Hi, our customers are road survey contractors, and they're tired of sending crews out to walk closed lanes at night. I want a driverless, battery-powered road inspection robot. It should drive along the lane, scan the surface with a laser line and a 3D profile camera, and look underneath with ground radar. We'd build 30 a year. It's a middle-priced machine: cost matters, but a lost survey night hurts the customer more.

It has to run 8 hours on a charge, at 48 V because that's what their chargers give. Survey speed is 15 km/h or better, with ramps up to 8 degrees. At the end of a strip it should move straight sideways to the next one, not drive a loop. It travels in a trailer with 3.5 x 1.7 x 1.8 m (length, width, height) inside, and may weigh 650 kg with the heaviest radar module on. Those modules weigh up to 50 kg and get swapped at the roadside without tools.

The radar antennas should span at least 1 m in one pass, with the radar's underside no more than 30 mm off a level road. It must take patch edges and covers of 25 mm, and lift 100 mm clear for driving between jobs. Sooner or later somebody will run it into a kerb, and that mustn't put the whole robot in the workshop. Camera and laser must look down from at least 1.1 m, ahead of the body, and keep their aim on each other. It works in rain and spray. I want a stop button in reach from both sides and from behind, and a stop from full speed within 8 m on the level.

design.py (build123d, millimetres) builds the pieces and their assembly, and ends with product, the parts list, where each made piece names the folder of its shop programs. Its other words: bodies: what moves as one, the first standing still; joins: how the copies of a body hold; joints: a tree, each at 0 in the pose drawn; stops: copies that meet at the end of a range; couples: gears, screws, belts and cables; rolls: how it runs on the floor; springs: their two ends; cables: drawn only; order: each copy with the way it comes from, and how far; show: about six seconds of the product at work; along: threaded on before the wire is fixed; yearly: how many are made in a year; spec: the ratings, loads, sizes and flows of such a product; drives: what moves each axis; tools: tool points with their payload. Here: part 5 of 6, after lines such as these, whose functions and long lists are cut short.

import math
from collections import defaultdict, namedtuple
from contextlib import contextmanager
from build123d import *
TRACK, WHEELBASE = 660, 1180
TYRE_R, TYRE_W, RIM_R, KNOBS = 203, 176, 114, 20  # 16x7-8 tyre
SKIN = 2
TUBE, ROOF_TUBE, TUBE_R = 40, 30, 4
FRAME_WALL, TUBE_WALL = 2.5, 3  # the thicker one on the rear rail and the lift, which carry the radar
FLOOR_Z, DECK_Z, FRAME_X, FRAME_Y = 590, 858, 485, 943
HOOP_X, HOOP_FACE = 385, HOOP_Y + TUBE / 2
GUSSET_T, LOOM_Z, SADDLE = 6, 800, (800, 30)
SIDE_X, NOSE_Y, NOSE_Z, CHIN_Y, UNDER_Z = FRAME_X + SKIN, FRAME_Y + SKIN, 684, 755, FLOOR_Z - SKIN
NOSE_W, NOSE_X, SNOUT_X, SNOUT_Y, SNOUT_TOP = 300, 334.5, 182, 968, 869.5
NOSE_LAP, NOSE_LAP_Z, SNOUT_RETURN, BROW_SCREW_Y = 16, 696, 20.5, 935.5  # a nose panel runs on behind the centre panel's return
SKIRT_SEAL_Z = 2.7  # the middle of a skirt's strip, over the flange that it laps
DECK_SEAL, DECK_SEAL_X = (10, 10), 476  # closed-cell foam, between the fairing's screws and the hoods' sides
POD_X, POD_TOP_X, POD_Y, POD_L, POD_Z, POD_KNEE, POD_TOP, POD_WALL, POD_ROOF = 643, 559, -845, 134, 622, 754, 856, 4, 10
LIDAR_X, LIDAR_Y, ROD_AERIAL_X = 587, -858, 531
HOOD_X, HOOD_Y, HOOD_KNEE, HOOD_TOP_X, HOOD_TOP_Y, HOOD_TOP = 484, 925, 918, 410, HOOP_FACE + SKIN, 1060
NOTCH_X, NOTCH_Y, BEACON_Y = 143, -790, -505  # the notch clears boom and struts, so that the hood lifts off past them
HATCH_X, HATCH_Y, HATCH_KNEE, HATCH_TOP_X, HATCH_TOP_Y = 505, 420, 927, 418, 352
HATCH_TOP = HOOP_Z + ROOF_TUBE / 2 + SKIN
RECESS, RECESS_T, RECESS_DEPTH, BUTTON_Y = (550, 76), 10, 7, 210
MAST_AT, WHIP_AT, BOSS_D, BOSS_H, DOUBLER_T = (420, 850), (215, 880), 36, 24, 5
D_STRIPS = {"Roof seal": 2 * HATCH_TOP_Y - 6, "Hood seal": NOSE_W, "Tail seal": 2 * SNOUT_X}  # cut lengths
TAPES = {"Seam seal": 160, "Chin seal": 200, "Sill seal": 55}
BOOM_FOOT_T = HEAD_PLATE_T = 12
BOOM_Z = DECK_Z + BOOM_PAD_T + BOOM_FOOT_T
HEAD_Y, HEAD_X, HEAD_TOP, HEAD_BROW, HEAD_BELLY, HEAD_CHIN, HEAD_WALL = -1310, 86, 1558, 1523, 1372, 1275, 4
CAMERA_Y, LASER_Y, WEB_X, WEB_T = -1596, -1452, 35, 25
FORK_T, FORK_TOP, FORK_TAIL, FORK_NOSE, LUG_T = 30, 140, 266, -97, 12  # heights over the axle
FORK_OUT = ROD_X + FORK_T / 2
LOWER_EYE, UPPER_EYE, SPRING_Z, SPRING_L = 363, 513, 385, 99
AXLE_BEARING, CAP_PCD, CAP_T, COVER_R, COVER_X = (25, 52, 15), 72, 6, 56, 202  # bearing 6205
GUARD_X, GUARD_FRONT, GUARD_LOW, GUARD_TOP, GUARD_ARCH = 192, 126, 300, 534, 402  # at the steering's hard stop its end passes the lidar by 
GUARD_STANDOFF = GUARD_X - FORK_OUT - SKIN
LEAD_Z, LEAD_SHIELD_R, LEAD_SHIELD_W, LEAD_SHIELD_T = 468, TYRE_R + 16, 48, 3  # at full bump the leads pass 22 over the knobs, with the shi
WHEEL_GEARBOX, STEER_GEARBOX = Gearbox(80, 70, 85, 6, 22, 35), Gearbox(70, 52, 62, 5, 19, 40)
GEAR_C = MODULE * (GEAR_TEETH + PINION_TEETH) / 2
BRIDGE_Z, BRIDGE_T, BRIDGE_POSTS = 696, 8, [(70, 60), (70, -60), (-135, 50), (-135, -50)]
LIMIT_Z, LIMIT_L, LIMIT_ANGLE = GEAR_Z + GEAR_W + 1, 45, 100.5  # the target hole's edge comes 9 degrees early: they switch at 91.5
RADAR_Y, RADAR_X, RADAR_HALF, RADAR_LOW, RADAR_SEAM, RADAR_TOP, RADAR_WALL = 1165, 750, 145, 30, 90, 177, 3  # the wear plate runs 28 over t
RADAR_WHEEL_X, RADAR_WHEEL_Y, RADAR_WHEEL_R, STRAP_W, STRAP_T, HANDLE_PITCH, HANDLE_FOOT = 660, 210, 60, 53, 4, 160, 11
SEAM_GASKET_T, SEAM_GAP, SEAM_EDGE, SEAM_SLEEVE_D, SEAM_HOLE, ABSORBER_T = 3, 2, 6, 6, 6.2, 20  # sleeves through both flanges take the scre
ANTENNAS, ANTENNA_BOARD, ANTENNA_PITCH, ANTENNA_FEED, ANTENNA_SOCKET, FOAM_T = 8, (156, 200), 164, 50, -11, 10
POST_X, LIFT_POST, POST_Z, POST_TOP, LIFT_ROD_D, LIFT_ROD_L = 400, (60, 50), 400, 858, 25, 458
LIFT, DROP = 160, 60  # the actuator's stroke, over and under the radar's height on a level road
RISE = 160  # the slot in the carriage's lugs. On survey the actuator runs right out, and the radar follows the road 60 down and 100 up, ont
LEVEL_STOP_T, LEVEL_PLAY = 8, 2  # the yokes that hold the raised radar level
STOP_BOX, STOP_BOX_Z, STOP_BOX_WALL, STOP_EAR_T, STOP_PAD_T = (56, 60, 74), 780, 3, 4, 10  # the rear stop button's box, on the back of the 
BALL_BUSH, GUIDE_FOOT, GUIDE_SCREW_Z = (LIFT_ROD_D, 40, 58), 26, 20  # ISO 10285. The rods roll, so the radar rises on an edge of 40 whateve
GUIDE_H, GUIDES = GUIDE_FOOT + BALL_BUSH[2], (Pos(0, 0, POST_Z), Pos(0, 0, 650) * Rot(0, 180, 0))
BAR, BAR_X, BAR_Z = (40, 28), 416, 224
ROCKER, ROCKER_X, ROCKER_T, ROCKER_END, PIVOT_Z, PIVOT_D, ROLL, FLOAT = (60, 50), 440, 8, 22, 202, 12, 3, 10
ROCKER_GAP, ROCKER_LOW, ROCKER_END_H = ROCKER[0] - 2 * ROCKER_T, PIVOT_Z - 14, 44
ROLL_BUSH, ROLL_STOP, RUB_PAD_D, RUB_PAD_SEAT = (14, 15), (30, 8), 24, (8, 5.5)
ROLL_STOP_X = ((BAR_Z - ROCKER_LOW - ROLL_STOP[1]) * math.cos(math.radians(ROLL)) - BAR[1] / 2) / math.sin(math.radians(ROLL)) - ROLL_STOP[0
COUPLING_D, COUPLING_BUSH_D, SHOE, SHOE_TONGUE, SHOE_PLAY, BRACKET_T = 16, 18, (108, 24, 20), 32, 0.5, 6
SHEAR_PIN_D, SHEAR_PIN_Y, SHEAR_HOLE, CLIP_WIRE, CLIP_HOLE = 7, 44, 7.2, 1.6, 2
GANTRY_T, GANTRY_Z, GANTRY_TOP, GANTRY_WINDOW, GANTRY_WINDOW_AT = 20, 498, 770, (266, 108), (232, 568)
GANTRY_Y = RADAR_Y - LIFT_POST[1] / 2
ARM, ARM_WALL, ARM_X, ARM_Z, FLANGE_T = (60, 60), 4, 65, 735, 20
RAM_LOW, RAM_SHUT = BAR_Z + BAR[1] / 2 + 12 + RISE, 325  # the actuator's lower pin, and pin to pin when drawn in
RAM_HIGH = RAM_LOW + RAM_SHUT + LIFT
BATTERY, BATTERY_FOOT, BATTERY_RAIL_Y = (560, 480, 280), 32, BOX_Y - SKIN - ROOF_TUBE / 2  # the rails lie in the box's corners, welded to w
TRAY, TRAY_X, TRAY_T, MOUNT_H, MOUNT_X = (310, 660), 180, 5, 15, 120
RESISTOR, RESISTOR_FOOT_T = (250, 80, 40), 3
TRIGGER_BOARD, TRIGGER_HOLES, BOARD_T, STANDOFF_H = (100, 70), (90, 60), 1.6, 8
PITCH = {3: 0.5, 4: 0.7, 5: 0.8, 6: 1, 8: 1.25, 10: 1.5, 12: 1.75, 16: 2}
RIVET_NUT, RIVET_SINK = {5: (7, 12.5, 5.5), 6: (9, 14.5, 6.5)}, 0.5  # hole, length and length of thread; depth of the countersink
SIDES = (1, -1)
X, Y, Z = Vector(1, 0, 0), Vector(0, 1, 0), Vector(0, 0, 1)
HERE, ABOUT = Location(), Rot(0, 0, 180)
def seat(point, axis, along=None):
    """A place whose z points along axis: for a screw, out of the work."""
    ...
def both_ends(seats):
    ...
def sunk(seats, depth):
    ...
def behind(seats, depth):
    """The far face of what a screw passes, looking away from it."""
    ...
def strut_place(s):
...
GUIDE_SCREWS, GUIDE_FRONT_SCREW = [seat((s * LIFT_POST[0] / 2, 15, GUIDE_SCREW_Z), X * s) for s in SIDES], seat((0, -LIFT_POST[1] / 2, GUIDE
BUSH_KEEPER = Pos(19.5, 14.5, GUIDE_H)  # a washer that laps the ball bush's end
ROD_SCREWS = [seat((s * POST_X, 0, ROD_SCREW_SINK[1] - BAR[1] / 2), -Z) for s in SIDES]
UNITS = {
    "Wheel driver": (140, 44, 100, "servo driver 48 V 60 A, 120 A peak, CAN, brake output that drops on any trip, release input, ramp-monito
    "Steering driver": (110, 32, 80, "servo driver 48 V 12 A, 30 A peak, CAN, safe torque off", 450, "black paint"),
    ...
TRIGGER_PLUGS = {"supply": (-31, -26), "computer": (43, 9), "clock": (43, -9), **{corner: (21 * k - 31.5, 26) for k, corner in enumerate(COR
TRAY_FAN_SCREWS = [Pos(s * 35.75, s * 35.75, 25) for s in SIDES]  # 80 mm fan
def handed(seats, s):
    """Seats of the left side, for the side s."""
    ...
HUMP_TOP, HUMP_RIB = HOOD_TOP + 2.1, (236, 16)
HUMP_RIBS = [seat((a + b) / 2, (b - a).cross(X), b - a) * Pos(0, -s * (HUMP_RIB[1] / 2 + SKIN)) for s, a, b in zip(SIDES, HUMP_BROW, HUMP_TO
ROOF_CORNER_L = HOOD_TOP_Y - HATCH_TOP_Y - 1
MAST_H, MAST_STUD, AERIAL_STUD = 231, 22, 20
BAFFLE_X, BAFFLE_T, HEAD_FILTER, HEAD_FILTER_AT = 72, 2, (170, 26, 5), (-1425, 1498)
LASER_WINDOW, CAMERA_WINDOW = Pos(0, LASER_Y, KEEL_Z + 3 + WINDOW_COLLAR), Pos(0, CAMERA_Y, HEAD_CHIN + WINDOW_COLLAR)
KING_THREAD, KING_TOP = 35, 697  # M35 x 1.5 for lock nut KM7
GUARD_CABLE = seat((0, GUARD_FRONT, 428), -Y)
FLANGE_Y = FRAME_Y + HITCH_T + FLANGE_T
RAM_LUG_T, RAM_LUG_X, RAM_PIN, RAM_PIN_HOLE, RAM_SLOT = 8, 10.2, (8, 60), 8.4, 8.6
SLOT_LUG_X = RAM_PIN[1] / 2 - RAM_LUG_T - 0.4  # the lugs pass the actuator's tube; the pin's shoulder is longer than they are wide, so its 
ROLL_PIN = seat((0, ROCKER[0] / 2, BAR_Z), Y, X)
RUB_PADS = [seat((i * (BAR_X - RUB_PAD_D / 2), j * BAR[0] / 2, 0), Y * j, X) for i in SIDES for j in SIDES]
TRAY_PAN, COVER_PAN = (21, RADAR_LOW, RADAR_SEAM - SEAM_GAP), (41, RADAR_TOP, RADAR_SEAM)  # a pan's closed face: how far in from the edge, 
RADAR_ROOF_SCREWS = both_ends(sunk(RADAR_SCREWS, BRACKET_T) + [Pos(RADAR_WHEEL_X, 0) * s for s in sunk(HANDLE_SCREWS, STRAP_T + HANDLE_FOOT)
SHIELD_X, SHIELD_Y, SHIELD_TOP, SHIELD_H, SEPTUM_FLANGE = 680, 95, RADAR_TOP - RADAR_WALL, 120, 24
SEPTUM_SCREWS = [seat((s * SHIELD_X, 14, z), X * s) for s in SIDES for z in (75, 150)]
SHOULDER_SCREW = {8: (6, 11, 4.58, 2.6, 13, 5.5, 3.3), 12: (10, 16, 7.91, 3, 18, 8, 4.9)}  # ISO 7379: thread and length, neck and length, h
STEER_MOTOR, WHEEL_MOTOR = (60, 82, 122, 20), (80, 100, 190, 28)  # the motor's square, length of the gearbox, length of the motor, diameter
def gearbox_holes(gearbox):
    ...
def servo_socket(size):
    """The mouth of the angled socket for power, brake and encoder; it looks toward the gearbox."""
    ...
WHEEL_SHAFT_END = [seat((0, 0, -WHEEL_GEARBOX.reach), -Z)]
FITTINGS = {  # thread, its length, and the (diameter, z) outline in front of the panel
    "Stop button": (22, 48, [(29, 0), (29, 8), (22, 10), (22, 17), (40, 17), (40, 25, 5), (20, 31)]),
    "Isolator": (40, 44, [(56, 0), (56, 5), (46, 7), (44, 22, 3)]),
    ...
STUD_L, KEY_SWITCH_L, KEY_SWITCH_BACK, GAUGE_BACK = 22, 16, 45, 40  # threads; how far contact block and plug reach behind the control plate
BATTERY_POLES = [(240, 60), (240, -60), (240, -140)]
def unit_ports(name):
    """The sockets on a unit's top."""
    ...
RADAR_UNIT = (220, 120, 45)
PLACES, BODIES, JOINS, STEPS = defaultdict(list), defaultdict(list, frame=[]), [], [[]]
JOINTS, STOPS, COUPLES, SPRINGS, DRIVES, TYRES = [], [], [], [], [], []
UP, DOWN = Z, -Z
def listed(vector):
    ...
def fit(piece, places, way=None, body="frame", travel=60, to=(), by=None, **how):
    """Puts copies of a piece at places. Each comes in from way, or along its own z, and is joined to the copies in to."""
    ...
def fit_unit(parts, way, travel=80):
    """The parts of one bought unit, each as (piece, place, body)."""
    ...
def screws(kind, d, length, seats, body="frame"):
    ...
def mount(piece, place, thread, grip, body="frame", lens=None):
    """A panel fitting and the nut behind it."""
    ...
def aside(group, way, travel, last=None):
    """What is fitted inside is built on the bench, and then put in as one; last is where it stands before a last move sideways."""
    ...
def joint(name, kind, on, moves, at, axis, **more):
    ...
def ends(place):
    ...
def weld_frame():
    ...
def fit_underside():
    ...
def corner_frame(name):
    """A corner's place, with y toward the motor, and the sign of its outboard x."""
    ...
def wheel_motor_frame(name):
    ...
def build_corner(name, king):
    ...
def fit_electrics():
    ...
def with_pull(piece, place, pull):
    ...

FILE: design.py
def fit_sides():
    for s, hand, turn in zip(SIDES, ("Left", "Right"), ends(HERE)):
        side = hand.lower()
        with aside(f"{side} tub side", X * s, 60):
            panel = fit("Tub side", Pos(0 if s > 0 else -FRAME_X - SIDE_X, 0), X * -s)
            fit("Grommet", handed(SIDE_GROMMETS, s), travel=15, to=panel, by="snap")
        screws("Button", 5, 16, handed(SIDE_SCREWS, s))
        with aside(f"{side} pod", X * s, 30):
            pod = fit(f"{hand} pod", HERE, UP)
            fit("Insert M5", handed(sunk(POD_SCREWS, SKIN), s), to=pod, by="press", travel=12)
            mount("Marker lamp", handed([POD_LAMP], s)[0], 12, POD_WALL, lens="Marker lens")
            mount("Rod aerial", Pos(s * ROD_AERIAL_X, POD_Y, POD_TOP), 12, POD_ROOF)
            with aside(f"{side} lidar", DOWN, 30):
                fit("Pod floor", Pos(0, POD_Y) * (HERE if s > 0 else Pos(0, 0, 2 * POD_Z - 3) * Rot(0, 180, 0)), UP)
                lidar = seat((s * LIDAR_X, LIDAR_Y, POD_Z - 3), -Z, X)
                fit_unit([("Lidar", lidar, "frame"), ("Lidar window", lidar, "frame")], DOWN)
                screws("Cap", 5, 10, [Pos(s * LIDAR_X, LIDAR_Y + j * 30, POD_Z) for j in SIDES])
            screws("Tapping", 3.5, 13, handed(POD_FLOOR_SCREWS, s))
        screws("Cap", 5, 16, handed(sunk(POD_SCREWS, -GUSSET_T), s))
        with aside(f"{side} door", X * s, 60):
            with_pull("Battery door", turn, DOOR_PULL)
        screws("Button", 5, 10, [turn * d * Pos(0, 0, 0.2) for d in DOOR_SCREWS])
        with aside(f"{side} fairing", X * s, 100):
            band = fit(f"{hand} fairing", HERE, UP)
            mount("Marker lamp", handed([TAIL_LAMP], s)[0], 12, SKIN, lens="Marker lens")
            mount("Surround camera", handed([SIDE_CAMERA], s)[0], 16, SKIN)
        screws("Button", 5, 16, handed(FAIRING_SCREWS, s))
        fit("Deck seal", Pos(s * DECK_SEAL_X, 0, DECK_Z), travel=15, to=band, by="glue")


def seal_hood(hood, turn):
    """A strip on the skirt's foot laps each nose panel's top, and tape on the sides takes the hatches' ends."""
    deck, knee = DECK_Z + SKIN, Vector(HOOD_X, SKIN / 2 - HATCH_Y, HOOD_KNEE)
    rise = (Vector(HOOD_TOP_X, -HATCH_TOP_Y - 5, HOOD_TOP) - knee).normalized()
    for s in SIDES:
        on_side = lambda place: turn * handed([place], s)[0]
        fit("Hood seal", on_side(seat((NOSE_X, -HOOD_Y, deck + SKIRT_SEAL_Z), -Y, Z)), travel=15, to=hood, by="glue")
        fit("Corner seal", turn * seat((0, 0, (deck + SNOUT_TOP - SKIN) / 2), Z * s, X * s), -Plane(turn).y_dir, travel=15, to=hood, by="glue")
        fit("Sill seal", on_side(seat(knee - Z * 2, X, -Z)), travel=15, to=hood, by="glue")
        fit("Seam seal", on_side(seat(knee, Y.cross(rise), rise)), travel=15, to=hood, by="glue")


def fit_hoods():
    nuts = behind(HOOD_SCREWS, SKIN)
    with aside("front hood", UP, 260):
        hood = fit("Front hood", HERE, UP)
        fit("Hump rib", HUMP_RIBS, to=fit("Hood hump", HERE, UP, to=hood, by="weld"), by="weld")
        fit("Clinch nut M5", nuts, to=hood, by="press", travel=10)
        mount("Beacon base", Pos(0, BEACON_Y, HUMP_TOP), 20, SKIN, lens="Beacon lens")
        seal_hood(hood, HERE)
    with aside("rear hood", UP, 260):
        hood = fit("Rear hood", ABOUT, UP)
        fit("Aerial doubler", DOUBLER, DOWN - Y, travel=120, to=hood, by="weld")
        fit("Aerial boss", AERIAL_BOSSES, UP, to=hood, by="weld")
        fit("Clinch nut M5", [ABOUT * n for n in nuts], to=hood, by="press", travel=10)
        fit("Socket plate", SOCKET_PLATE)
        for x in SOCKETS:
            mount("Panel socket", SOCKET_PLATE * Pos(x, 0, SKIN), 20, 2 * SKIN)
        mount("Surround camera", REAR_CAMERA, 16, SKIN)
        for sensor, feed in zip(RANGE_SENSORS, FEED_THROUGHS):
            mount("Range sensor", sensor, 30, SKIN)
            mount("Aerial feed-through", feed, 12, SKIN + DOUBLER_T)
        seal_hood(hood, ABOUT)
        fit("Tail seal", seat((0, HOOD_Y, SNOUT_TOP + SKIRT_SEAL_Z), Y, Z), travel=15, to=hood, by="glue")
    fit("Cap screw M5x10", sunk(HOOD_SCREWS, -FRAME_WALL) + [ABOUT * s for s in sunk(HOOD_SCREWS, -TUBE_WALL)], travel=TUBE + 12)
    fit("Aerial mast", sunk(AERIAL_BOSSES[:2], -BOSS_H), UP, travel=30)
    fit("Satellite aerial", sunk(AERIAL_BOSSES[:2], -BOSS_H - MAST_H), UP, travel=30)
    fit("Whip aerial", sunk(AERIAL_BOSSES[2:], -BOSS_H), UP, travel=20)

def fit_boom():
    fit("Apron gasket", HERE, UP, to=fit("Boom apron", HERE, UP), by="glue")
    screws("Button", 5, 12, APRON_SCREWS)
    for s, hand in zip(SIDES, ("Left", "Right")):
        fit(f"{hand} strut", strut_place(s), travel=140)
    screws("Cap", 8, 25, STRUT_FOOT_SCREWS)
    with aside("boom", -Y, 140):
        foot = fit("Boom foot", HERE, UP)
        leg = fit("Boom leg", HERE, UP, to=foot, by="weld")
        fit("Head cable bush", HEAD_CABLE, travel=20, to=fit("Head plate", HERE, Y, to=leg, by="weld"), by="press")
        for piece in ("Lower liner", "Upper liner"):
            fit(piece, BOOM_FACE, -Plane(BOOM_FACE).z_dir, travel=120)
        screws("Tapping", 3.5, 13, LINER_SCREWS)
        fit("Boom back", BOOM_BACK, -Plane(BOOM_BACK).z_dir)
        screws("Tapping", 3.5, 13, BACK_SCREWS)
        fit("Optical plate", HERE, -Y)
        screws("Cap", 8, 30, OPTICS_SCREWS)
    screws("Cap", 8, 25, BOOM_SCREWS + STRUT_HEAD_SCREWS)
    fit("Boom cable bush", behind([BOOM_CABLE], BOOM_BUSH_L), travel=70, to=["Front rail-1"], by="press")
    fit("Head fan", FAN_SEAT)
    screws("Cap", 4, 25, [FAN_SEAT * f for f in FAN_SCREWS])
    for piece, place, bolts in (("Line laser", LASER_SEAT, LASER_SCREWS), ("Depth camera", CAMERA_SEAT, CAMERA_SCREWS)):
        fit(piece, place, -X, travel=100)
        screws("Cap", 5, 35, [place * b for b in bolts])
    with aside("head shell", UP, 320):
        shell = fit("Head shell", HERE, UP)
        fit("Insert M5", sunk(SHELL_SCREWS, HEAD_PLATE_T), to=shell, by="press", travel=12)
        for s in SIDES:
            fit("Head vent", seat((s * (HEAD_X - 1.5) - SKIN * (s < 0), 0, 0), X, Y), X * s, travel=10, to=shell, by="glue")
            fit("Head filter", seat((s * BAFFLE_X, *HEAD_FILTER_AT), X * -s, Y), travel=15, to=shell, by="press")
    fit("Cap screw M5x20", SHELL_SCREWS, travel=55)
    for piece, window, place, bolts in (("Head belly", "Laser window", LASER_WINDOW, BELLY_SCREWS), ("Head bezel", "Camera window", CAMERA_WINDOW, BEZEL_SCREWS)):
        with aside(piece.lower(), DOWN, 110):
            fit(window, place, UP, travel=100, to=fit(piece, HERE, UP), by="glue")
        screws("Tapping", 3.5, 13, bolts)


def fit_chin(name, panel, door, intake):
    """Fans blow filtered air in through the two front chins; it leaves through the rear ones."""
    with aside(f"{name} air box", -Plane(door).z_dir, 40):
        box = fit("Air box", door, UP, to=panel, by="glue")
        fit("Insert M5", [door * c for c in sunk(CHIN_SCREWS, 2 * SKIN)], to=box, by="press", travel=12)
        if intake:
            fit("Intake fan", door * AIR_PORT)
            screws("Tapping", 3.5, 38, [door * AIR_PORT * f for f in TRAY_FAN_SCREWS])
    with aside(f"{name} chin door", Plane(door).z_dir, 40):
        fit("Filter mat", door * CHIN_GRILLE, -Plane(door).z_dir, to=with_pull("Chin door", door, CHIN_PULL), by="glue")
    screws("Button", 5, 12, [door * c for c in CHIN_SCREWS])


def close_body():
    fit("Panel standoff", sunk(REAR_PANEL_SCREWS, SKIN + SNOUT_GAP), travel=12)
    fit("Rail cable bush", CONTROL_WAYS, travel=15, to=["Front rail-1"], by="press")
    for end, turn in zip(("front", "rear"), ends(HERE)):
        for x in (-NOSE_X, NOSE_X, 0):
            place = turn * Pos(x, 0)
            name = f"{end} {'centre' if not x else 'left' if place.position.X > 0 else 'right'}"
            piece = f"{end.title()} centre panel" if not x else "Nose panel" if x > 0 else "Control nose panel" if end == "front" else "Isolator nose panel"
            with aside(f"{name} panel", -Plane(turn).y_dir, 260):
                if x:
                    fit_chin(name, panel := fit(piece, place, UP), place * CHIN_DOOR_AT, end == "front")
                    fit("Seam seal", turn * seat((math.copysign(SNOUT_X - 3, x), -NOSE_Y, NOSE_LAP_Z), -Y, Z), travel=15, to=panel, by="glue")
                else:
                    panel = with_pull(piece, place, SNOUT_CHIN * PULL_ON_CHIN)
                    fit("Chin seal", [turn * NOSE_CHIN * seat((s * SNOUT_X, 0, -SKIN / 2), X * s, -Y) for s in SIDES], travel=15, to=panel, by="glue")
                if piece == "Isolator nose panel":
                    mount("Isolator", place * ISOLATOR, 40, SKIN)
                if piece == "Control nose panel":
                    fit("Control plate", place, -Y, travel=20)
                    fit("Battery gauge", place * GAUGE, Y, travel=20)
                    screws("Button", 3, 10, [place * c for c in CONTROL_SCREWS])
                    fit("Nut M3", [place * c for c in behind(CONTROL_SCREWS[4:], 2 * SKIN)], travel=10)
                    mount("Key switch", place * KEY_SWITCH, 16, 2 * SKIN)
                    mount("Charge inlet", place * CHARGE_INLET, 40, SKIN)
                if piece == "Front centre panel":
                    mount("Surround camera", FRONT_CAMERA, 16, SKIN)
            screws("Button", 5, 16, [place * n for n in NOSE_SCREWS])
    screws("Button", 4, 8, both_ends([Pos(s * NOSE_X, 0) * b for s in SIDES for b in BROW_SCREWS]) + SNOUT_SCREWS)
    screws("Button", 5, 10, REAR_PANEL_SCREWS)
    with aside("roof", UP, 60):
        roof = fit("Roof", HERE, UP)
        fit("Roof corner", both_ends([Pos(0, s * (HOOD_TOP_Y - ROOF_CORNER_L / 2)) for s in SIDES]), DOWN, to=roof, by="glue")
    screws("Button", 5, 16, both_ends(ROOF_SCREWS))
    for s, turn in zip(SIDES, ends(HERE)):
        recess = turn * HATCH_RECESS * Pos(0, 0, -SKIN)
        with aside(f"{'left' if s > 0 else 'right'} hatch", X * s, 120):
            hatch = fit("Hatch", turn, UP)
            fit("Hatch recess", recess, -Plane(recess).z_dir, to=hatch, by="glue")
            fit("Roof seal", turn * Pos(HOOP_X + 6.3, 0, HATCH_TOP), UP, to=hatch, by="glue")
            fit("Stop plate", recess * Pos(-s * BUTTON_Y, 0, -RECESS_DEPTH))
            mount("Stop button", recess * Pos(-s * BUTTON_Y, 0, SKIN - RECESS_DEPTH), 22, SKIN + RECESS_T - RECESS_DEPTH)
            mount("Hatch lamp", recess * Pos(s * BUTTON_Y, 0, -RECESS_DEPTH), 22, RECESS_T - RECESS_DEPTH)
        screws("Button", 5, 10, [turn * h for h in HATCH_SCREWS])


RADAR = Pos(0, RADAR_Y)
RAM = seat((0, RADAR_Y, RAM_HIGH), -Z, -Y)
ROCKER_ENDS = [RADAR * seat((s * ROCKER_X, 0, PIVOT_Z), X * s, Y * s) for s in SIDES]


def fit_rocker(bar):
    body, pin = "rocker", RADAR * ROLL_PIN
    fit("Roll bush", [RADAR * seat((0, s * (BAR[0] / 2 - ROLL_BUSH[1]), BAR_Z), Y * s) for s in SIDES], None, "carriage", 20, bar, "press")
    fit("Rub pad", [RADAR * Pos(0, 0, BAR_Z) * pad for pad in RUB_PADS], None, "carriage", 12, bar, "press")
    with aside(body, DOWN, 60):
        cheek = lambda s, **weld: fit("Rocker cheek", RADAR * seat((0, s * ROCKER_GAP / 2, 0), Y * s, X * -s), None, body, **weld)
        front = cheek(-1)
        blocks = fit("Rocker end", ROCKER_ENDS, Y, body, to=front, by="weld")
        stops = fit("Roll stop", [RADAR * Pos(s * ROLL_STOP_X, 0, ROCKER_LOW) for s in SIDES], Y, body, to=front, by="weld")
        rear = cheek(1, to=blocks + stops, by="weld")
        for side, end in zip(("left", "right"), ROCKER_ENDS):
            with aside(f"{side} shoe", Plane(end).z_dir, 30):
                shoe = fit("Coupling shoe", sunk([end], -SHOE_PLAY), None, "radar")
                fit("Coupling bush", sunk([end], -SHOE_PLAY), None, "radar", 25, shoe, "press")
                fit("Coupling pin", end, None, body, 50)
            screws("Cap", 5, 35, [end * COUPLING_SCREW], body)
    fit("Roll pin", sunk([pin], ROCKER[0]), None, body, 80)
    fit("Lock nut M10", behind([pin], ROCKER[0]), None, body, 20)
    STOPS.extend({"joint": "radar roll", "at": -s * ROLL, "between": [stop, bar[0]]} for s, stop in zip(SIDES, stops))
    return rear + front


def fit_lift():
    gantry = seat((0, GANTRY_Y, 0), -Y, X)
    with aside("lift", Y, 60):
        plate = fit("Gantry plate", gantry, UP)
        posts = fit("Lift post", [Pos(s * POST_X, RADAR_Y, (POST_Z + POST_TOP) / 2) for s in SIDES], Y, to=plate, by="weld")
        for s, tube in zip(SIDES, posts):
            fit("Level stop", Pos(s * (POST_X - LIFT_POST[0] / 2) - (LEVEL_STOP_T if s > 0 else 0), RADAR_Y), X * -s, to=[tube], by="weld")
        fit("Stop pad", STOP_BOX_AT, to=posts[:1], by="weld")
        fit("Upper ram lug", [seat((x, RADAR_Y, RAM_HIGH), X, Y) for x in (RAM_LUG_X, -RAM_LUG_X - RAM_LUG_T)], Y, to=plate, by="weld")
        arms = fit("Lift arm", [seat((s * ARM_X, (FLANGE_Y + GANTRY_Y - GANTRY_T) / 2, ARM_Z), -Y, X) for s in SIDES], -Y, to=plate, by="weld")
        fit("Lift flange", HERE, -Y, to=arms, by="weld")
        fit("Gantry liner", [gantry * Pos(s * GANTRY_WINDOW_AT[0], GANTRY_WINDOW_AT[1], GANTRY_T) for s in SIDES], -Y, to=plate, by="glue")
        for n, guide in enumerate((Pos(s * POST_X, RADAR_Y) * g for s in SIDES for g in GUIDES), 1):
            with aside(f"lift guide {n}", -Plane(guide).z_dir, 310):
                fit("Lift guide", guide)
                fit("Ball bush", guide * Pos(0, 0, GUIDE_FOOT), travel=70)
                fit("Large washer M4", guide * BUSH_KEEPER, travel=10)
                screws("Button", 4, 8, sunk([guide * BUSH_KEEPER], -1))
            screws("Button", 5, 16, [guide * g for g in GUIDE_SCREWS])
        screws("Button", 5, 12, [Pos(s * POST_X, RADAR_Y, POST_Z) * GUIDE_FRONT_SCREW for s in SIDES])
        for s, tube in zip(SIDES, posts):
            fit("Post plug", Pos(s * POST_X, RADAR_Y, POST_TOP), UP, travel=20, to=[tube], by="press")
        with aside("rear stop", Y, 60):
            fit("Stop box", STOP_BOX_AT, Y)
            mount("Stop button", REAR_STOP, 22, STOP_BOX_WALL)
        screws("Button", 5, 12, [STOP_BOX_AT * b for b in STOP_BOX_SCREWS])
        with aside("carriage", DOWN, 300):
            bar = fit("Cross bar", Pos(0, RADAR_Y, BAR_Z), UP, "carriage")
            lugs = fit("Lower ram lug", [seat((x, RADAR_Y, RAM_LOW), X, Z) for x in (SLOT_LUG_X, -SLOT_LUG_X - RAM_LUG_T)], UP, "carriage", to=bar, by="weld")
            fit("Lift rod", [Pos(s * POST_X, RADAR_Y, BAR_Z + BAR[1] / 2) for s in SIDES], UP, "carriage", 30)
            screws("Cap", 12, 40, [RADAR * Pos(0, 0, BAR_Z) * r for r in ROD_SCREWS], "carriage")  # they get their torque with the carriage 25 under the posts, about as high as a spanner still reaches the rods' flats
            cheeks = fit_rocker(bar)
        ram = fit_unit([("Lift actuator", RAM, "frame"), ("Lift actuator rod", RAM * Pos(0, 0, LIFT), "ram")], Y)
        bolt, shoulder = seat((RAM_LUG_X + RAM_LUG_T, RADAR_Y, RAM_HIGH), X), seat((-RAM_PIN[1] / 2, RADAR_Y, RAM_LOW), X)
        screws("Cap", 8, 50, [bolt])
        fit("Lock nut M8", behind([bolt], 2 * (RAM_LUG_X + RAM_LUG_T)), travel=16)
        fit("Ram spacer", [seat((s * 10, RADAR_Y, RAM_LOW), X * s) for s in SIDES], Y, "ram", 30)
        pin = fit("Ram pin", shoulder, None, "ram", 75)
        fit("Large washer M6", behind([shoulder], 0), None, "ram", 14)
        fit("Lock nut M6", behind([shoulder], 1.6), None, "ram", 12)
    screws("Cap", 10, 30, HITCH_SCREWS)
    joint("radar lift", "slide", "frame", "ram", (0, RADAR_Y, RAM_LOW), Z, range=[-DROP, LIFT])
    joint("radar rise", "slide", "ram", "carriage", (0, RADAR_Y, RAM_LOW), Z, range=[0, RISE], holds_by="load")  # the posts guide the carriage; the pin only limits it
    STOPS.extend({"joint": "radar rise", "at": at, "between": [lugs[0], pin[0]]} for at in (0, RISE))
    DRIVES.append({"joint": "radar lift", "by": ram, "rated": 1500, "peak": 1500, "speed": 12, "brake": True})
    return cheeks


ANTENNA_SEATS = [RADAR * Pos((k - (ANTENNAS - 1) / 2) * ANTENNA_PITCH, 0, RADAR_LOW + RADAR_WALL + FOAM_T) for k in range(ANTENNAS)]


def fit_radar(cheeks):
    body = "radar"
    with aside("radar", Y, 320, DOWN * 30):
        tray = fit("Radar tray", RADAR, UP, body)
        fit("Wear plate", RADAR * Pos(0, 0, RADAR_LOW - 2), DOWN, body, to=tray, by="glue")
        foam = fit("Radar liner", RADAR * Pos(0, 0, RADAR_LOW + RADAR_WALL), UP, body, 80, tray, "glue")
        boards = fit("Antenna board", ANTENNA_SEATS, UP, body, 80, foam, "glue")
        fit("Radar absorber", [RADAR * Pos(0, j * ANTENNA_FEED, ANTENNA_SEATS[0].position.Z + BOARD_T) for j in SIDES], UP, body, 80, boards, "glue")
        fit("Radar gasket", RADAR * Pos(0, 0, TRAY_PAN[2]), UP, body)
        with aside("radar cover", UP, 60):
            fit("Clinch nut M6", [RADAR * n for n in behind(RADAR_ROOF_SCREWS, RADAR_WALL + SKIN)], None, body, 10, fit("Radar shield", RADAR, UP, body), "press")
            fit("Radar unit", RADAR * Pos(0, 0, SHIELD_TOP - SKIN), DOWN, body, 130)
            with aside("radar septum", DOWN, 130):
                fit("Clinch nut M4", [RADAR * n for n in behind(SEPTUM_SCREWS, 2 * SKIN)], None, body, 10, fit("Radar septum", RADAR, UP, body), "press")
            screws("Button", 4, 8, [RADAR * n for n in SEPTUM_SCREWS], body)
            fit("Radar cover", RADAR, UP, body, 120)
            screws("Button", 5, 12, [RADAR * u for u in RADAR_UNIT_SCREWS], body)
            mount("Panel socket", RADAR * RADAR_SOCKET, 20, RADAR_WALL + SKIN, body)
        over, under = [RADAR * n for n in SEAM_SCREWS], [RADAR * n for n in behind(SEAM_SCREWS, 2 * RADAR_WALL + SEAM_GAP)]
        fit("Seam sleeve", behind(over, 0), UP, body, 12)
        fit("Seam screw", over, None, body, 18)
        fit("Seam nut", under, None, body, 12)
        for side, turn, x in zip(("left", "right"), ends(HERE), (BRACKET_X, BRACKET_T - BRACKET_X)):
            with aside(f"{side} radar bracket", UP, 60):
                bracket = fit("Radar bracket", RADAR * turn, UP, body)
                fit("Coupling fork", RADAR * seat((x, 0, PIVOT_Z), X, Y), UP, body, to=bracket, by="weld")
        screws("Button", 6, 16, [RADAR * r for r in both_ends(RADAR_SCREWS)], body)
        for s, side in zip(SIDES, ("left", "right")):
            place = RADAR * Pos(s * RADAR_WHEEL_X, 0)
            with aside(f"{side} wheel strap", UP, 160):
                strap = fit("Wheel strap", place, UP, body)
                for i in SIDES:
                    fit("Wheel cheek", place * seat((i * STRAP_W / 2, 0, 0), X * i, Y * i), None, body, to=strap, by="weld")
                for j, end in zip(SIDES, ("rear", "front")):
                    axle, name = place * seat((0, j * RADAR_WHEEL_Y, RADAR_WHEEL_R), X * s), f"radar {end} {side} wheel"
                    TYRES.append([name, fit_unit([("Radar wheel", axle, name), ("Radar wheel sleeve", axle, body)], DOWN, 90)[0]])
                    fit("Radar wheel axle", sunk([axle], 60 - STRAP_W / 2 - STRAP_T), None, body, 80)
                    fit("Lock nut M10", behind([axle], STRAP_W / 2 + STRAP_T), None, body, 20)
                    joint(name, "hinge", body, name, axle.position, X)
            fit("Handle", place * Pos(0, 0, RADAR_TOP + STRAP_T), UP, body)
            fit("Cap screw M6x25", [place * h for h in HANDLE_SCREWS], UP, body, 80)
    for s in SIDES:
        for j in SIDES:
            pin = RADAR * seat((s * BRACKET_X, j * SHEAR_PIN_Y, PIVOT_Z), X * s, Y * j - Z * 2)
            fit("Shear pin", pin, None, body, 35)
            fit("R-clip", seat((pin * Pos(0, 0, SHEAR_PIN_CLIP)).position, X * j, Plane(pin).x_dir), -Plane(pin).x_dir, body, 22)
    lifted = {"after": {"radar lift": LIFT / 2}, "holds_by": "load"}
    joint("radar roll", "hinge", "carriage", "rocker", (0, RADAR_Y, BAR_Z), Y, range=[-ROLL, ROLL], **lifted)
    joint("radar float", "hinge", "rocker", body, (0, RADAR_Y, PIVOT_Z), X, range=[-FLOAT, FLOAT], **lifted)
    STOPS.extend({"joint": "radar float", "at": s * FLOAT, "between": [bracket[0], cheek]} for s, cheek in zip(SIDES, cheeks))


weld_frame()
fit_underside()
for corner, kingpin in zip(CORNERS, KINGPINS):
    build_corner(corner, kingpin)
fit_electrics()
fit_sides()
fit_boom()
fit_hoods()
close_body()
fit_radar(fit_lift())

# ---------------------------------------------------------------- wiring
CABLES, SPARE = [], defaultdict(list)
RED, BLACK, POWER, SIGNAL, NETWORK, STOP = "red rubber", "black rubber", "orange rubber", "grey rubber", "green rubber", "yellow rubber"
for unit in UNITS:
    for n, place in enumerate(PLACES[unit], 1):
        SPARE[unit, n] = [(place * p).position for p in unit_ports(unit)]
SPARE["Trigger board", 1] = [(PLACES["Trigger board"][0] * Pos(*at, BOARD_T)).position for at in TRIGGER_PLUGS.values()]
LANES = {j: [x * s for x in range(6, 150, 11) for s in SIDES] for j in SIDES}


def lead(d, finish, *way):
    """A cable through corners, each a point of the frame or [body, point], bent at 3.1 diameters."""
    bodies, points = zip(*[(w[0], Vector(w[1])) if isinstance(w, list) else ("frame", Vector(w)) for w in way])
    runs = [(b - a).normalized() for a, b in zip(points, points[1:])]
    through = [(bodies[0], points[0], runs[0])]
    for body, corner, a, b in zip(bodies[1:], points[1:], runs, runs[1:]):
        back = 3.1 * d * math.tan(math.radians(a.get_angle(b)) / 2)
        through += [(body, corner - a * back, a), (body, corner + b * back, b)] if back > 1 else [(body, corner, a)]
    CABLES.append({"d": d, "finish": finish, "through": [[body, listed(p), listed(v)] for body, p, v in [*through, (bodies[-1], points[-1], runs[-1])]]})


def level(point, z=LOOM_Z):
    return Vector(point.X, point.Y, z)


def port(unit, n=1, z=LOOM_Z):
    """Down from the loom to a unit's next free socket."""
    return [level(at := SPARE[unit, n].pop(0), z), at]


def link(d, finish, a, b, m=1, n=1):
    z = LOOM_Z + 8 * (len(CABLES) % 5)
    lead(d, finish, *port(a, m, z)[::-1], *port(b, n, z))


def lane(j, side):
    """Between the steering motors, from the front (j = -1) or the rear to the trays."""
    LANES[j].remove(x := next(x for x in LANES[j] if x * side > 0))
    return [Vector(x, j * y, LOOM_Z) for y in (680, 400)]


def tail(place, length, run=40):
    """Straight out of the back of a fitting."""
    return [(place * Pos(0, 0, -z)).position for z in (length, length + run)]


def dropped(way):
    return [*way, level(way[-1])]


def wire_supply():
    plus, minus, management = [Vector(*at, BATTERY_Z + BATTERY[2] + 18) for at in BATTERY_POLES]
    riser = lambda pole: [pole, level(pole, 585), Vector(400, pole.Y, 585), Vector(400, pole.Y, LOOM_Z)]
    lead(13, RED, *riser(plus), *port("Main fuse"))
    lead(13, BLACK, *riser(minus), *port("Bus bar"))
    for s, unit in zip(SIDES, ("Main fuse", "Contactor")):
        lead(13, RED, *tail(PLACES["Isolator"][0] * Pos(0, s * 9), FITTINGS["Isolator"][1], 80), *lane(1, 1), *port(unit))
    for _ in ("permanent", "switched"):
        link(13, RED, "Contactor", "Bus bar")
    for pole in (RED, BLACK):
        link(10, pole, "Bus bar", "Brake chopper")
    link(4, SIGNAL, "Brake chopper", "Motion controller")
    for resistor in PLACES["Brake resistor"]:
        start, turn = [(resistor * Pos(RESISTOR[0] / 2 + run, 0, RESISTOR[2] / 2)).position for run in (0, 45)]
        lead(12, POWER, start, turn, level(turn), *port("Brake chopper"))
    link(4, SIGNAL, "Converter 24 V", "Converter 12 V")
    lead(6, SIGNAL, *riser(management), *port("Motion controller"))
    lead(12, POWER, *tail(CONTROL_NOSE * CHARGE_INLET, STUD_L, 110), *lane(-1, -1), *port("Bus bar"))
    for fitting, back, unit in ((GAUGE, GAUGE_BACK, "Bus bar"), (KEY_SWITCH, KEY_SWITCH_BACK, "Converter 24 V")):
        way = tail(CONTROL_NOSE * fitting, back, 45)
        lead(4, SIGNAL, *way, level(way[1] + Y * 50), *lane(-1, -1), *port(unit))
    for converter, loads in (("Converter 24 V", ("Navigation computer", "Recording computer", "Motion controller", "Safety relay", "Trigger board")), ("Converter 12 V", ("Router", "Satellite receiver", "Navigation computer"))):
        link(8, POWER, "Bus bar", converter)
        for load in loads:
            link(6, POWER, converter, load)
    for fan in PLACES["Tray fan"]:
        lead(3, SIGNAL, *dropped([(fan * Pos(0, 40, 12)).position]), *port("Converter 24 V"))
    for fan in PLACES["Intake fan"]:
        lead(3, SIGNAL, *dropped([(fan * Pos(x, 0, 12)).position for x in (40, 60)]), *lane(-1, fan.position.X), *port("Converter 24 V"))


def wire_control():
    for unit, n in (("Contactor", 1), ("Motion controller", 1), ("Wheel driver", 3)):
        link(5, STOP, "Safety relay", unit, 1, n)
    for unit in ("Lift driver", "Laser relay"):
        link(6, POWER, "Safety relay", unit)
        link(4, SIGNAL, "Motion controller", unit)
    for unit in ("Recording computer", "Satellite receiver"):
        link(4, SIGNAL, "Trigger board", unit)
    chain = [("Motion controller", 1), *[(f"{kind} driver", n) for kind, n in zip("Wheel Wheel Steering Steering Steering Steering Wheel Wheel".split(), (3, 4, 3, 4, 2, 1, 2, 1))]]
    for (a, m), (b, n) in zip(chain, chain[1:]):
        link(5, NETWORK, a, b, m, n)
    for unit in ("Navigation computer", "Recording computer", "Motion controller", "Satellite receiver"):
        link(5, NETWORK, "Router", unit)
    lead(6, STOP, *tail(PLACES["Panel socket"][3], FITTINGS["Panel socket"][1], 165), lane(1, 1)[1], *port("Safety relay"))
    for button, lamp in zip(PLACES["Stop button"], PLACES["Hatch lamp"]):
        lead(6, STOP, *dropped(tail(button, FITTINGS["Stop button"][1])), *port("Safety relay"))
        lead(4, SIGNAL, *dropped(tail(lamp, FITTINGS["Hatch lamp"][1], 55)), *port("Motion controller"))


def wire_corner(name, king):
    (place, s), (i, j), crown, fork = corner_frame(name), CORNERS[name], f"{name} crown", f"{name} fork"
    n = 1 + (i < 0) + 2 * (j < 0)  # its drivers
    at = lambda body, x, y, z: [body, (place * Pos(s * x, y, z)).position]
    for pole in (RED, BLACK):
        link(7, pole, "Bus bar", "Wheel driver", 1, n)
    link(7, POWER, "Bus bar", "Steering driver", 1, n)
    mouth, past = (place.inverse() * wheel_motor_frame(name) * ABOUT * servo_socket(WHEEL_MOTOR)).position, Vector(i * TRACK / 2, j * 400, LOOM_Z)
    for k, (d, hole) in enumerate(KING_LEADS):
        (u, v, _), x = hole.position, FORK_OUT + CAP_T + 8
        motor = [at(fork, w, mouth.Y - u, mouth.Z + v) for w in (s * mouth.X, u)]
        encoder = [at(fork, x, 0, TYRE_R + 27), at(fork, x, 0, 287), at(fork, x, 172, 287), at(fork, x, 172, 385), at(fork, u, 172, 385), at(fork, u, 142, GUARD_CABLE.position.Z - 3 + v)]
        lead(d, BLACK, *(motor if k else encoder), at(fork, u, GUARD_FRONT - 26, GUARD_CABLE.position.Z + 3 + v), at(crown, u, v, LEAD_Z + v), at("frame", u, v, LOOM_Z), past - X * i * 8 * k, *(port("Wheel driver", n) if k else port("Trigger board")))
    socket = king * Pos(-GEAR_C, 0, BRIDGE_Z + BRIDGE_T) * ABOUT * servo_socket(STEER_MOTOR)
    lead(8, POWER, *dropped([socket.position]), Vector(socket.position.X, j * 400, LOOM_Z), *port("Steering driver", n))
    for switch in LIMITS:
        top = level((king * switch).position, LIMIT_Z + LIMIT_L)
        side = [level(top + X * i * 30 - Y * j * 60)] * (abs(top.Y) > WHEELBASE / 2)
        lead(4, SIGNAL, *dropped([top]), *side, past + X * i * (30 if side else 15), *port("Steering driver", n))

def wire_body():
    for s in SIDES:
        out = lambda x, dy, dz: Vector(s * x, POD_Y + dy, POD_CABLE.position.Z + dz)
        lidar, aerial = Vector(s * (LIDAR_X - 25), LIDAR_Y, POD_Z - 3), Vector(s * ROD_AERIAL_X, POD_Y, POD_TOP - FITTINGS["Rod aerial"][1])
        lead(7, NETWORK, lidar, out(LIDAR_X - 25, 0, -7), out(300, 0, -7), *lane(-1, s), *port("Navigation computer"))
        lead(5, BLACK, aerial, out(ROD_AERIAL_X, -6, 5), out(300, -6, 5), *lane(-1, s), *port("Router"))
        lead(4, SIGNAL, *tail(handed([POD_LAMP], s)[0], STUD_L, 30), out(520, 6, 5), out(300, 6, 5), *lane(-1, s), *port("Motion controller"))
        lead(4, SIGNAL, *tail(handed([TAIL_LAMP], s)[0], STUD_L, 260), *lane(1, s), *port("Motion controller"))
        lead(5, NETWORK, *tail(handed([SIDE_CAMERA], s)[0], FITTINGS["Surround camera"][1], 90), *port("Navigation computer"))
    lead(5, NETWORK, *tail(FRONT_CAMERA, FITTINGS["Surround camera"][1], 90), *lane(-1, 1), *port("Navigation computer"))
    lead(5, NETWORK, *dropped(tail(REAR_CAMERA, FITTINGS["Surround camera"][1])), *lane(1, -1), *port("Navigation computer"))
    for s, sensor in zip(SIDES, RANGE_SENSORS):
        lead(5, SIGNAL, *dropped(tail(sensor, FITTINGS["Range sensor"][1], 70)), *lane(1, s), *port("Motion controller"))
    lead(4, SIGNAL, *dropped([tail(PLACES["Beacon base"][0], FITTINGS["Beacon base"][1])[0]]), *port("Motion controller"))
    _, inner, front = FITTINGS["Aerial feed-through"]
    for s, aerial, feed, whip, radio in zip(SIDES, PLACES["Satellite aerial"], FEED_THROUGHS, PLACES["Whip aerial"], ("Safety relay", "Router")):
        lead(5, BLACK, *tail(aerial * AERIAL_PLUG, 0, 15), *[aerial.position + Vector(0, 15.5, -z) for z in (80, 130)], *tail(feed, -front[-1][1], -15)[::-1])
        lead(5, BLACK, *dropped(tail(feed, inner, 30)), Vector(s * 260, 790, LOOM_Z), *lane(1, s), *port("Satellite receiver"))
        lead(5, BLACK, *dropped([tail(whip, FITTINGS["Whip aerial"][1])[0]]), Vector(s * 190, 750, LOOM_Z), *lane(1, s), *port(radio))


def wire_head():
    foot, neck = BOOM_CABLE.position, HEAD_CABLE.position
    camera, laser = [(place * Pos(*at)).position for place, at in ((CAMERA_SEAT, (0, 10, 86)), (LASER_SEAT, (-WEB_X, 0, 110)))]
    for d, finish, (u, v), unit, end in ((7, NETWORK, (3.5, 2), "Recording computer", [Vector(-58, -1530, 1400), level(camera, 1450), camera]),
                                         (4, SIGNAL, (0, -5), "Trigger board", [Vector(-66, -1530, 1392), level(camera - Y * 16, 1440), camera - Y * 16]),
                                         (4, SIGNAL, (-4.5, -3.5), "Trigger board", [Vector(-66, -1390, 1388), laser - X * 30 - Z * 20, laser - Z * 20]),
                                         (6, POWER, (-4, 2), "Laser relay", [Vector(-66, -1380, 1392), laser - X * 30, laser])):
        low, high = foot + Vector(u, v), neck + Vector(u, 0, v)
        lead(d, finish, *end[::-1], high + Y * 20, Vector(-84 + u, -1235, 1312 + v), level(low, BOOM_Z + 22), level(low), *lane(-1, -1), *port(unit))
    fan = (FAN_SEAT * Pos(0, 30, 8)).position
    lead(3, SIGNAL, fan, level(fan, 1412), level(fan - Y * 41, 1412))


def wire_radar():
    inner, outer = FITTINGS["Panel socket"][1], FITTINGS["Panel socket"][2][-1][1]
    lift, signal, release, stop, radar = PLACES["Panel socket"]
    start, turn = [(REAR_STOP * Pos(0, y, -z)).position for y, z in ((0, FITTINGS["Stop button"][1]), (25, 63))]
    lead(6, STOP, *tail(stop, -outer, -30), Vector(175, 970, 985), Vector(190, 1150, 810), Vector(320, 1150, 790), Vector(335, turn.Y, 700), level(turn, 700), turn, start)
    lead(6, POWER, *tail(lift, inner, 165), lane(1, -1)[1], *port("Lift driver"))
    lead(6, STOP, *tail(release, inner, 165), lane(1, -1)[1], *port("Wheel driver"))
    for d, finish, unit in ((6, POWER, "Converter 24 V"), (6, NETWORK, "Recording computer"), (4, SIGNAL, "Trigger board")):
        lead(d, finish, *tail(signal * Rot(0, 0, 120 * len(CABLES)) * Pos(4.5, 0), inner, 165), lane(1, 1)[1], *port(unit))
    gland = (RAM * Pos(-34, 0, 3)).position
    lead(6, BLACK, *tail(lift, -outer, -30), Vector(-40, 960, 975), level(gland, RAM_HIGH + 75), gland)
    lead(10, BLACK, *tail(signal, -outer, -48), Vector(90, 980, 985), Vector(140, 1230, 850), Vector(150, 1370, 560), *[["radar", p] for p in tail(radar, -outer, -110)[::-1]])
    on_radar = lambda *points: [["radar", p] for p in points]
    under, side = tail(radar, inner, 21), SHIELD_TOP - SKIN - RADAR_UNIT[2]
    lead(6, BLACK, *on_radar(*under, Vector(RADAR_UNIT[0] / 2, RADAR_Y + 45, under[1].Z)))
    for k, board in enumerate(ANTENNA_SEATS):
        for j in SIDES:
            start, feed, z = Vector(board.position.X / 6, RADAR_Y + j * 30, side), (board * Pos(0, j * ANTENNA_FEED + ANTENNA_SOCKET, BOARD_T)).position, 75 + 8 * abs(k - (ANTENNAS - 1) / 2)
            lead(3, "copper", *on_radar(start, level(start, z), level(feed, z), feed))


wire_supply()
wire_control()
for corner, kingpin in zip(CORNERS, KINGPINS):
    wire_corner(corner, kingpin)
wire_body()
wire_head()
wire_radar()


# ---------------------------------------------------------------- parts list
ORANGE, GREY, PALE = "#e2602a paint", "#c3c5d8 paint", "#d4d5dc plastic"
STEEL, SHEET, ALLOY, PRINT = "mild steel S235", "aluminium 5052-H32", "aluminium 6061-T6", "PA12"
MADE = {
    (STEEL, "dark grey paint"): ["Lower rail", "Upper rail", "Box cross tube", "Inner cross tube", "End cross tube", "Upper cross tube", "Front rail", "Rear rail", "Frame post", "Roof bar", "Roof rail", "Steering pad", "Boom pad", "Hitch plate", "Hitch web",
                                 "Pod gusset", "Nose ledge", "Snout ledge", "Hatch tab", "Lifting eye", "Loom saddle"],
    (STEEL, ORANGE): ["Battery box", "Battery brace", "Battery rail"],
    (STEEL, "zinc steel"): ["Steering bridge", "Radar bracket", "Coupling fork", "Fan bracket"],
    (SHEET, ORANGE): ["Floor", "Battery door", "Tub side", "Nose panel", "Control nose panel", "Isolator nose panel", "Front centre panel", "Rear centre panel", "Front hood", "Rear hood", "Hood hump", "Hump rib", "Aerial doubler", "Stop plate", "Socket plate", "Head vent",
                      "Chin door", "Control plate", "Boom apron"],
    (SHEET, GREY): ["Left fairing", "Right fairing", "Pod floor", "Hatch", "Roof", "Boom leg", "Boom back", "Chain lid", "Left motor guard", "Right motor guard", "Left guard back", "Right guard back", "Wheel strap", "Wheel cheek"],
    (SHEET, "aluminium"): ["Radar shield", "Radar septum"],
    (ALLOY, ORANGE): ["Aerial boss"],
    (ALLOY, GREY): ["Hatch recess", "Aerial mast", "Boom foot", "Head plate", "Left strut", "Right strut", "Left chain case", "Right chain case", "Bearing cap", "Lift post", "Gantry plate", "Lift arm", "Lift flange",
                    "Upper ram lug", "Lower ram lug", "Cross bar", "Rocker cheek", "Rocker end", "Roll stop", "Level stop", "Stop pad"],
    (ALLOY, "aluminium"): ["Bridge post", "Crown plate", "Damper bracket", "Guide sleeve", "Spring seat", "Fork plate", "Fork beam", "Power tray", "Control tray", "Optical plate", "Lift guide", "Coupling shoe"],
    ("steel C45", "zinc steel"): ["Steering housing", "Wheel hub", "Hub spacer", "Sprocket spacer"],
    ("steel C45", "chrome"): ["Guide rod"],
    ("alloy steel 42CrMo4", "zinc steel"): ["Kingpin", "Axle", "Coupling pin"],
    ("alloy steel 42CrMo4", "blackened steel"): ["Steering gear", "Steering pinion"],
    ("hardened shaft steel", "chrome"): ["Lift rod"],
    ("spring steel", "black paint"): ["Suspension spring"],
    ("acetal (POM)", "white plastic"): ["Chain tensioner", "Shear pin", "Rub pad", "Front battery runner", "Rear battery runner"],
    ("rubber NR", "black rubber"): ["Bump ring"],
    (PRINT, GREY): ["Left pod", "Right pod", "Head shell", "Head belly", "Hub cover", "Roof corner"],
    (PRINT, "#55555e paint"): ["Head bezel"],
    (PRINT, "grey plastic"): ["Air box"],
    (PRINT, "black plastic"): ["Lead shield"],
    (PRINT, ORANGE): ["Lower liner", "Upper liner", "Gantry liner", "Stop box"],
    ("ASA", PALE): ["Radar tray", "Radar cover"],
    ("ABS", "grey plastic"): ["Wear plate"],
    ("foam", "white foam"): ["Radar liner"],
    ("foam", "black foam"): ["Chain gasket", "Apron gasket", "Radar gasket", "Corner seal", "Filter mat", "Head filter", "Radar absorber"],
    ("FR4", "green"): ["Antenna board", "Trigger board"],
}


def thread(male, d, start, end, pitch=None):
    return {"male": male, "d": d, "pitch": pitch or PITCH[d], "from": listed(start), "to": listed(end)}


def tapped_at(seats, d, depth):
    return [thread(False, d, s.position, (s * Pos(0, 0, -depth)).position) for s in seats]


def bought(name, finish, grams, *threads, material="steel"):
    return {"bought": name, "finish": finish, "material": material, "grams": grams, **({"threads": list(threads)} if threads else {})}


def fine_pitch(d):
    return 1 if d < 16 else 1.5


def stud(d, length, pitch=None):
    return thread(True, d, (0, 0, 0), (0, 0, -length), pitch or fine_pitch(d))


def shoulder_screw(d, shoulder, grams):
    size, length, _, neck = SHOULDER_SCREW[d][:4]
    return bought(f"shoulder screw {d} x {shoulder}, M{size}, ISO 7379, 12.9", "blackened steel", grams, thread(True, size, (0, 0, -neck), (0, 0, -length)), material="alloy steel 12.9")


def fitting(piece, name, finish, grams, material="ABS"):
    return bought(name, finish, grams, stud(*FITTINGS[piece][:2], 2 if piece == "Whip aerial" else None), material=material)


PANEL_NUTS = {12: (17, 4), 16: (19, 2.8), 20: (24, 3), 22: (27, 3), 30: (36, 5), 40: (48, 6)}  # thread: across flats, thickness
STEER_UNIT = "servo gear motor 48 V 400 W, absolute encoder, planetary gearbox 50:1 with taper roller output bearings for 3200 N radial"
WHEEL_UNIT = "servo gear motor 48 V 2000 W, 4000 rpm, encoder, spring brake 6 N m, planetary gearbox 12:1 with taper roller output bearings for 5500 N radial"
TAPER, DAMPER, WHEEL = "tapered roller bearing ISO 355 3CD040 (32008 X), bore 40, outside 68, 19 wide", "oil damper 150 between eyes, stroke 50, with rebound buffer, for a coil spring", "wheel with knobbed pneumatic tyre 16x7-8 on an alloy rim, 4 x 100"
ACTUATOR, LIDAR = "electric linear actuator 24 V, 1500 N, 12 mm/s, stroke 220, self-locking, with end switches", "16-line lidar 12 V 10 W"
MARKER, BEACON = "LED marker lamp 24 V 1 W", "LED beacon 24 V 6 W"
RADAR_WHEEL = "rubber-tyred wheel 120 x 36 for 25 km/h, on two sealed ball bearings, with spacer sleeve 12 x 53"
BUSH_STRIP = "mild steel strip with sintered bronze and PTFE lining"
BOUGHT = {
    **{piece: {"bought": {"Cap": "ISO4762", "Button": "ISO7380", "Tapping": "TAPPING"}[piece.split()[0]] + " " + piece.split()[-1], "finish": "zinc steel"} for piece in PLACES if " screw " in piece},
    **{piece: {"bought": name} for piece, name in {"Wheel bolt": "ISO4017 M10x20", "Set screw": "ISO4026 M5x8", "Clinch nut M4": "CLINCH M4", "Clinch nut M5": "CLINCH M5", "Clinch nut M6": "CLINCH M6", "Insert M5": "INSERT M5x8", "Dowel 8x20": "ISO2338 8x20",
                                                   "Nut M3": "ISO4032 M3", "Lock nut M6": "ISO7040 M6", "Lock nut M8": "ISO7040 M8", "Lock nut M10": "ISO7040 M10", "Bearing inner ring": "BEARING 6205", "Bearing outer ring": "BEARING 6205"}.items()},
    **{f"Panel nut M{d}": bought(f"thin panel nut M{d}x{fine_pitch(d)}, hexagon {flats}, {h} thick, brass", "nickel", round((0.866 * flats ** 2 - math.pi * d ** 2 / 4) * h * 0.0085, 1),
                                 thread(False, d, (0, 0, 0), (0, 0, h), fine_pitch(d)), material="brass") for d, (flats, h) in PANEL_NUTS.items()},
    **{piece: bought(name, finish, grams, material="aluminium") for piece, (*_, name, grams, finish) in UNITS.items()},
    **{f"Rivet nut M{d}": bought(f"blind rivet nut M{d}, reduced countersunk head, sheet 0.5-3, steel", "zinc steel", grams, thread(False, d, (0, 0, RIVET_NUT[d][2] - RIVET_NUT[d][1]), (0, 0, -RIVET_NUT[d][1])))
       for d, grams in ((5, 1.6), (6, 3.4))},
    "Radar wheel axle": shoulder_screw(12, 60, 75.7),
    "Roll pin": shoulder_screw(PIVOT_D, ROCKER[0], 75.7),
    "R-clip": bought("R-clip 1.6 mm, for 6 to 8 mm pin, DIN11024, stainless A2", "stainless steel", 1.3, material="spring steel") | {"flexible": True},
    "Ram pin": shoulder_screw(*RAM_PIN, 31),
    "Stop pin": bought("hardened dowel pin 10 m6 x 40, steel, ISO 8734", "ground steel", 25, material="hardened steel, 60 HRC"),
    "Hub key": bought("parallel key DIN 6885 A 8 x 7 x 50", "steel", 20),
    "Sprocket key": bought("parallel key DIN 6885 A 8 x 7 x 25", "steel", 10),
    "Kingpin key": bought("parallel key DIN 6885 A 12 x 8 x 28", "steel", 19),
    "End washer M8": bought("shaft end washer 8.4 x 32 x 4", "zinc steel", 23),
    "Large washer M4": bought("large washer ISO 7093 4.3 x 12 x 1", "zinc steel", 0.8),
    "Large washer M6": bought("large washer ISO 7093 6.4 x 18 x 1.6", "zinc steel", 3),
    "Large washer M8": bought("large washer ISO 7093 8.4 x 24 x 2", "zinc steel", 6),
    "Panel standoff": bought("hexagon standoff M5 x 13, male and female", "zinc steel", 6, stud(5, 8, 0.8), *tapped_at([Pos(0, 0, SNOUT_GAP)], 5, 10)),
    "Boom cable bush": bought("ribbed, flanged cable bush 20 x 17 x 64", "black plastic", 7, material="PA6"),
    "Head cable bush": bought("ribbed, flanged cable bush 20 x 17 x 12", "black plastic", 2, material="PA6"),
    "Rail cable bush": bought("ribbed, flanged cable bush 20 x 17 x 8", "black plastic", 1.5, material="PA6"),
    "Guard standoff": bought(f"hexagon standoff M6 x {GUARD_STANDOFF}, male and female", "zinc steel", 32, stud(6, 12), *tapped_at([Pos(0, 0, GUARD_STANDOFF)], 6, 14)),
    "Board standoff": bought("hexagon standoff M3 x 8, male and female", "brass", 2, stud(3, 5, 0.5), *tapped_at([Pos(0, 0, STANDOFF_H)], 3, 6), material="brass"),
    "Lock nut": bought("slotted lock nut KM7, M35 x 1.5, self-locking", "steel", 53, thread(False, KING_THREAD, (0, 0, 0), (0, 0, 8), 1.5)),
    "Rubber mount": bought("anti-vibration mount 25 x 15, M6 x 18 stud and M6 thread", "black", 22, stud(6, 18), *tapped_at([Pos(0, 0, MOUNT_H)], 6, 8)),
    "Rod wiper": bought("metal-cased rod wiper 20 x 26 x 4", "black rubber", 2, material="rubber NBR"),
    "Post plug": bought("ribbed tube plug 60 x 50", PALE, 16, material="HDPE"),
    "Grommet": bought("rubber grommet 32 x 26 x 2", "black rubber", 3, material="rubber EPDM"),
    "Kingpin grommet": bought("slit five-hole cable grommet 26 x 14, for four cables of 7 and one of 5", "black rubber", 5, material="rubber EPDM"),
    **{piece: bought(f"self-adhesive closed-cell EPDM foam strip, D section 9 x 6, {length} long", "black foam", round(length / 70, 1), material="foam") for piece, length in D_STRIPS.items()},
    **{piece: bought(f"self-adhesive closed-cell EPDM foam tape 9 x 4, {length} long", "black foam", round(length / 150, 1), material="foam") for piece, length in TAPES.items()},
    "Deck seal": bought(f"self-adhesive closed-cell EPDM foam strip 10 x 10, {2 * HOOD_Y} long", "black foam", 34, material="foam"),
    "Taper bearing cup": bought(TAPER, "ground steel", 90),
    "Taper bearing cone": bought(TAPER, "ground steel", 180),
    "Shaft seal": bought("radial shaft seal 50 x 68 x 8", "black rubber", 22, material="rubber NBR"),
    "Gear seal": bought("radial shaft seal 55 x 68 x 8", "black rubber", 18, material="rubber NBR"),
    "Guide bush": bought("wrapped composite bush 20 x 23 x 20", "tin-plated steel", 15, material=BUSH_STRIP),
    "Roll bush": bought("wrapped composite bush 12 x 14 x 15", "tin-plated steel", 4.6, material=BUSH_STRIP),
    "Ram spacer": bought("spacer sleeve 8.2 x 16 x 11", "white plastic", 2, material="PA6"),
    "Seam sleeve": bought("spacer sleeve 4.3 x 6 x 8, stainless", "stainless steel", 0.9, material="stainless steel"),
    "Seam screw": bought("flanged button head screw ISO 7380-2 M4 x 16", "zinc steel", 2, stud(4, 16, PITCH[4])),
    "Seam nut": bought("nylon-insert lock nut M4 with plain flange", "zinc steel", 1.6, *tapped_at([Pos(0, 0, 5.7)], 4, 5.7)),
    "Coupling bush": bought("wrapped composite bush 16 x 18 x 20", "tin-plated steel", 8, material=BUSH_STRIP),
    "Ball bush": bought("self-aligning heavy-duty linear ball bearing 25 x 40 x 58, ISO 10285, with two wipers, 6700 N", "black plastic", 200, material="bearing steel"),
    "Steering gearbox": bought(STEER_UNIT, "aluminium", 1450, *tapped_at(gearbox_holes(STEER_GEARBOX), STEER_GEARBOX.thread, 12)),
    "Steering servo": bought(STEER_UNIT, "black paint", 1400),
    "Steering gearbox shaft": bought(STEER_UNIT, "steel", 280),
    "Wheel gearbox": bought(WHEEL_UNIT, "aluminium", 2750, *tapped_at(gearbox_holes(WHEEL_GEARBOX), WHEEL_GEARBOX.thread, 12)),
    "Wheel servo": bought(WHEEL_UNIT, "black paint", 4600),
    "Wheel gearbox shaft": bought(WHEEL_UNIT, "steel", 330, *tapped_at(WHEEL_SHAFT_END, 8, 19)),
    "Wheel sprocket": bought("ISO 606 chain wheel z19 for 08B, hub 60, bored 25 with DIN 6885 keyway", "steel", 596),
    "Motor sprocket": bought("ISO 606 chain wheel z15 for 08B, hub 45, bored 22 with DIN 6885 keyway", "steel", 327),
    "Chain": bought("roller chain 08B-1, simplex, 68 pitches", "grey steel", 600),
    "Damper body": bought(DAMPER, "black paint", 210),
    "Damper rod": bought(DAMPER, "chrome", 110, *tapped_at([seat((-LUG_T / 2 - 0.2, 0, LOWER_EYE), X)], 8, 8.5)),
    "Tyre": bought(WHEEL, "black rubber", 3400, material="rubber NR"),
    "Rim": bought(WHEEL, "aluminium", 1900, material="aluminium"),
    "Wheel encoder": bought("bearingless magnetic encoder 5 V, 4096 pulses", "aluminium", 160, material="aluminium"),
    "Magnet hub": bought("magnet hub M8 for a bearingless encoder", "steel", 60, stud(8, 16, 1.25)),
    "Limit switch": bought("inductive limit switch M8 x 1, 24 V, with its nut", "nickel", 18, stud(8, 18), material="brass"),
    "Lift actuator": bought(ACTUATOR, "aluminium", 900, material="aluminium"),
    "Lift actuator rod": bought(ACTUATOR, "chrome", 400),
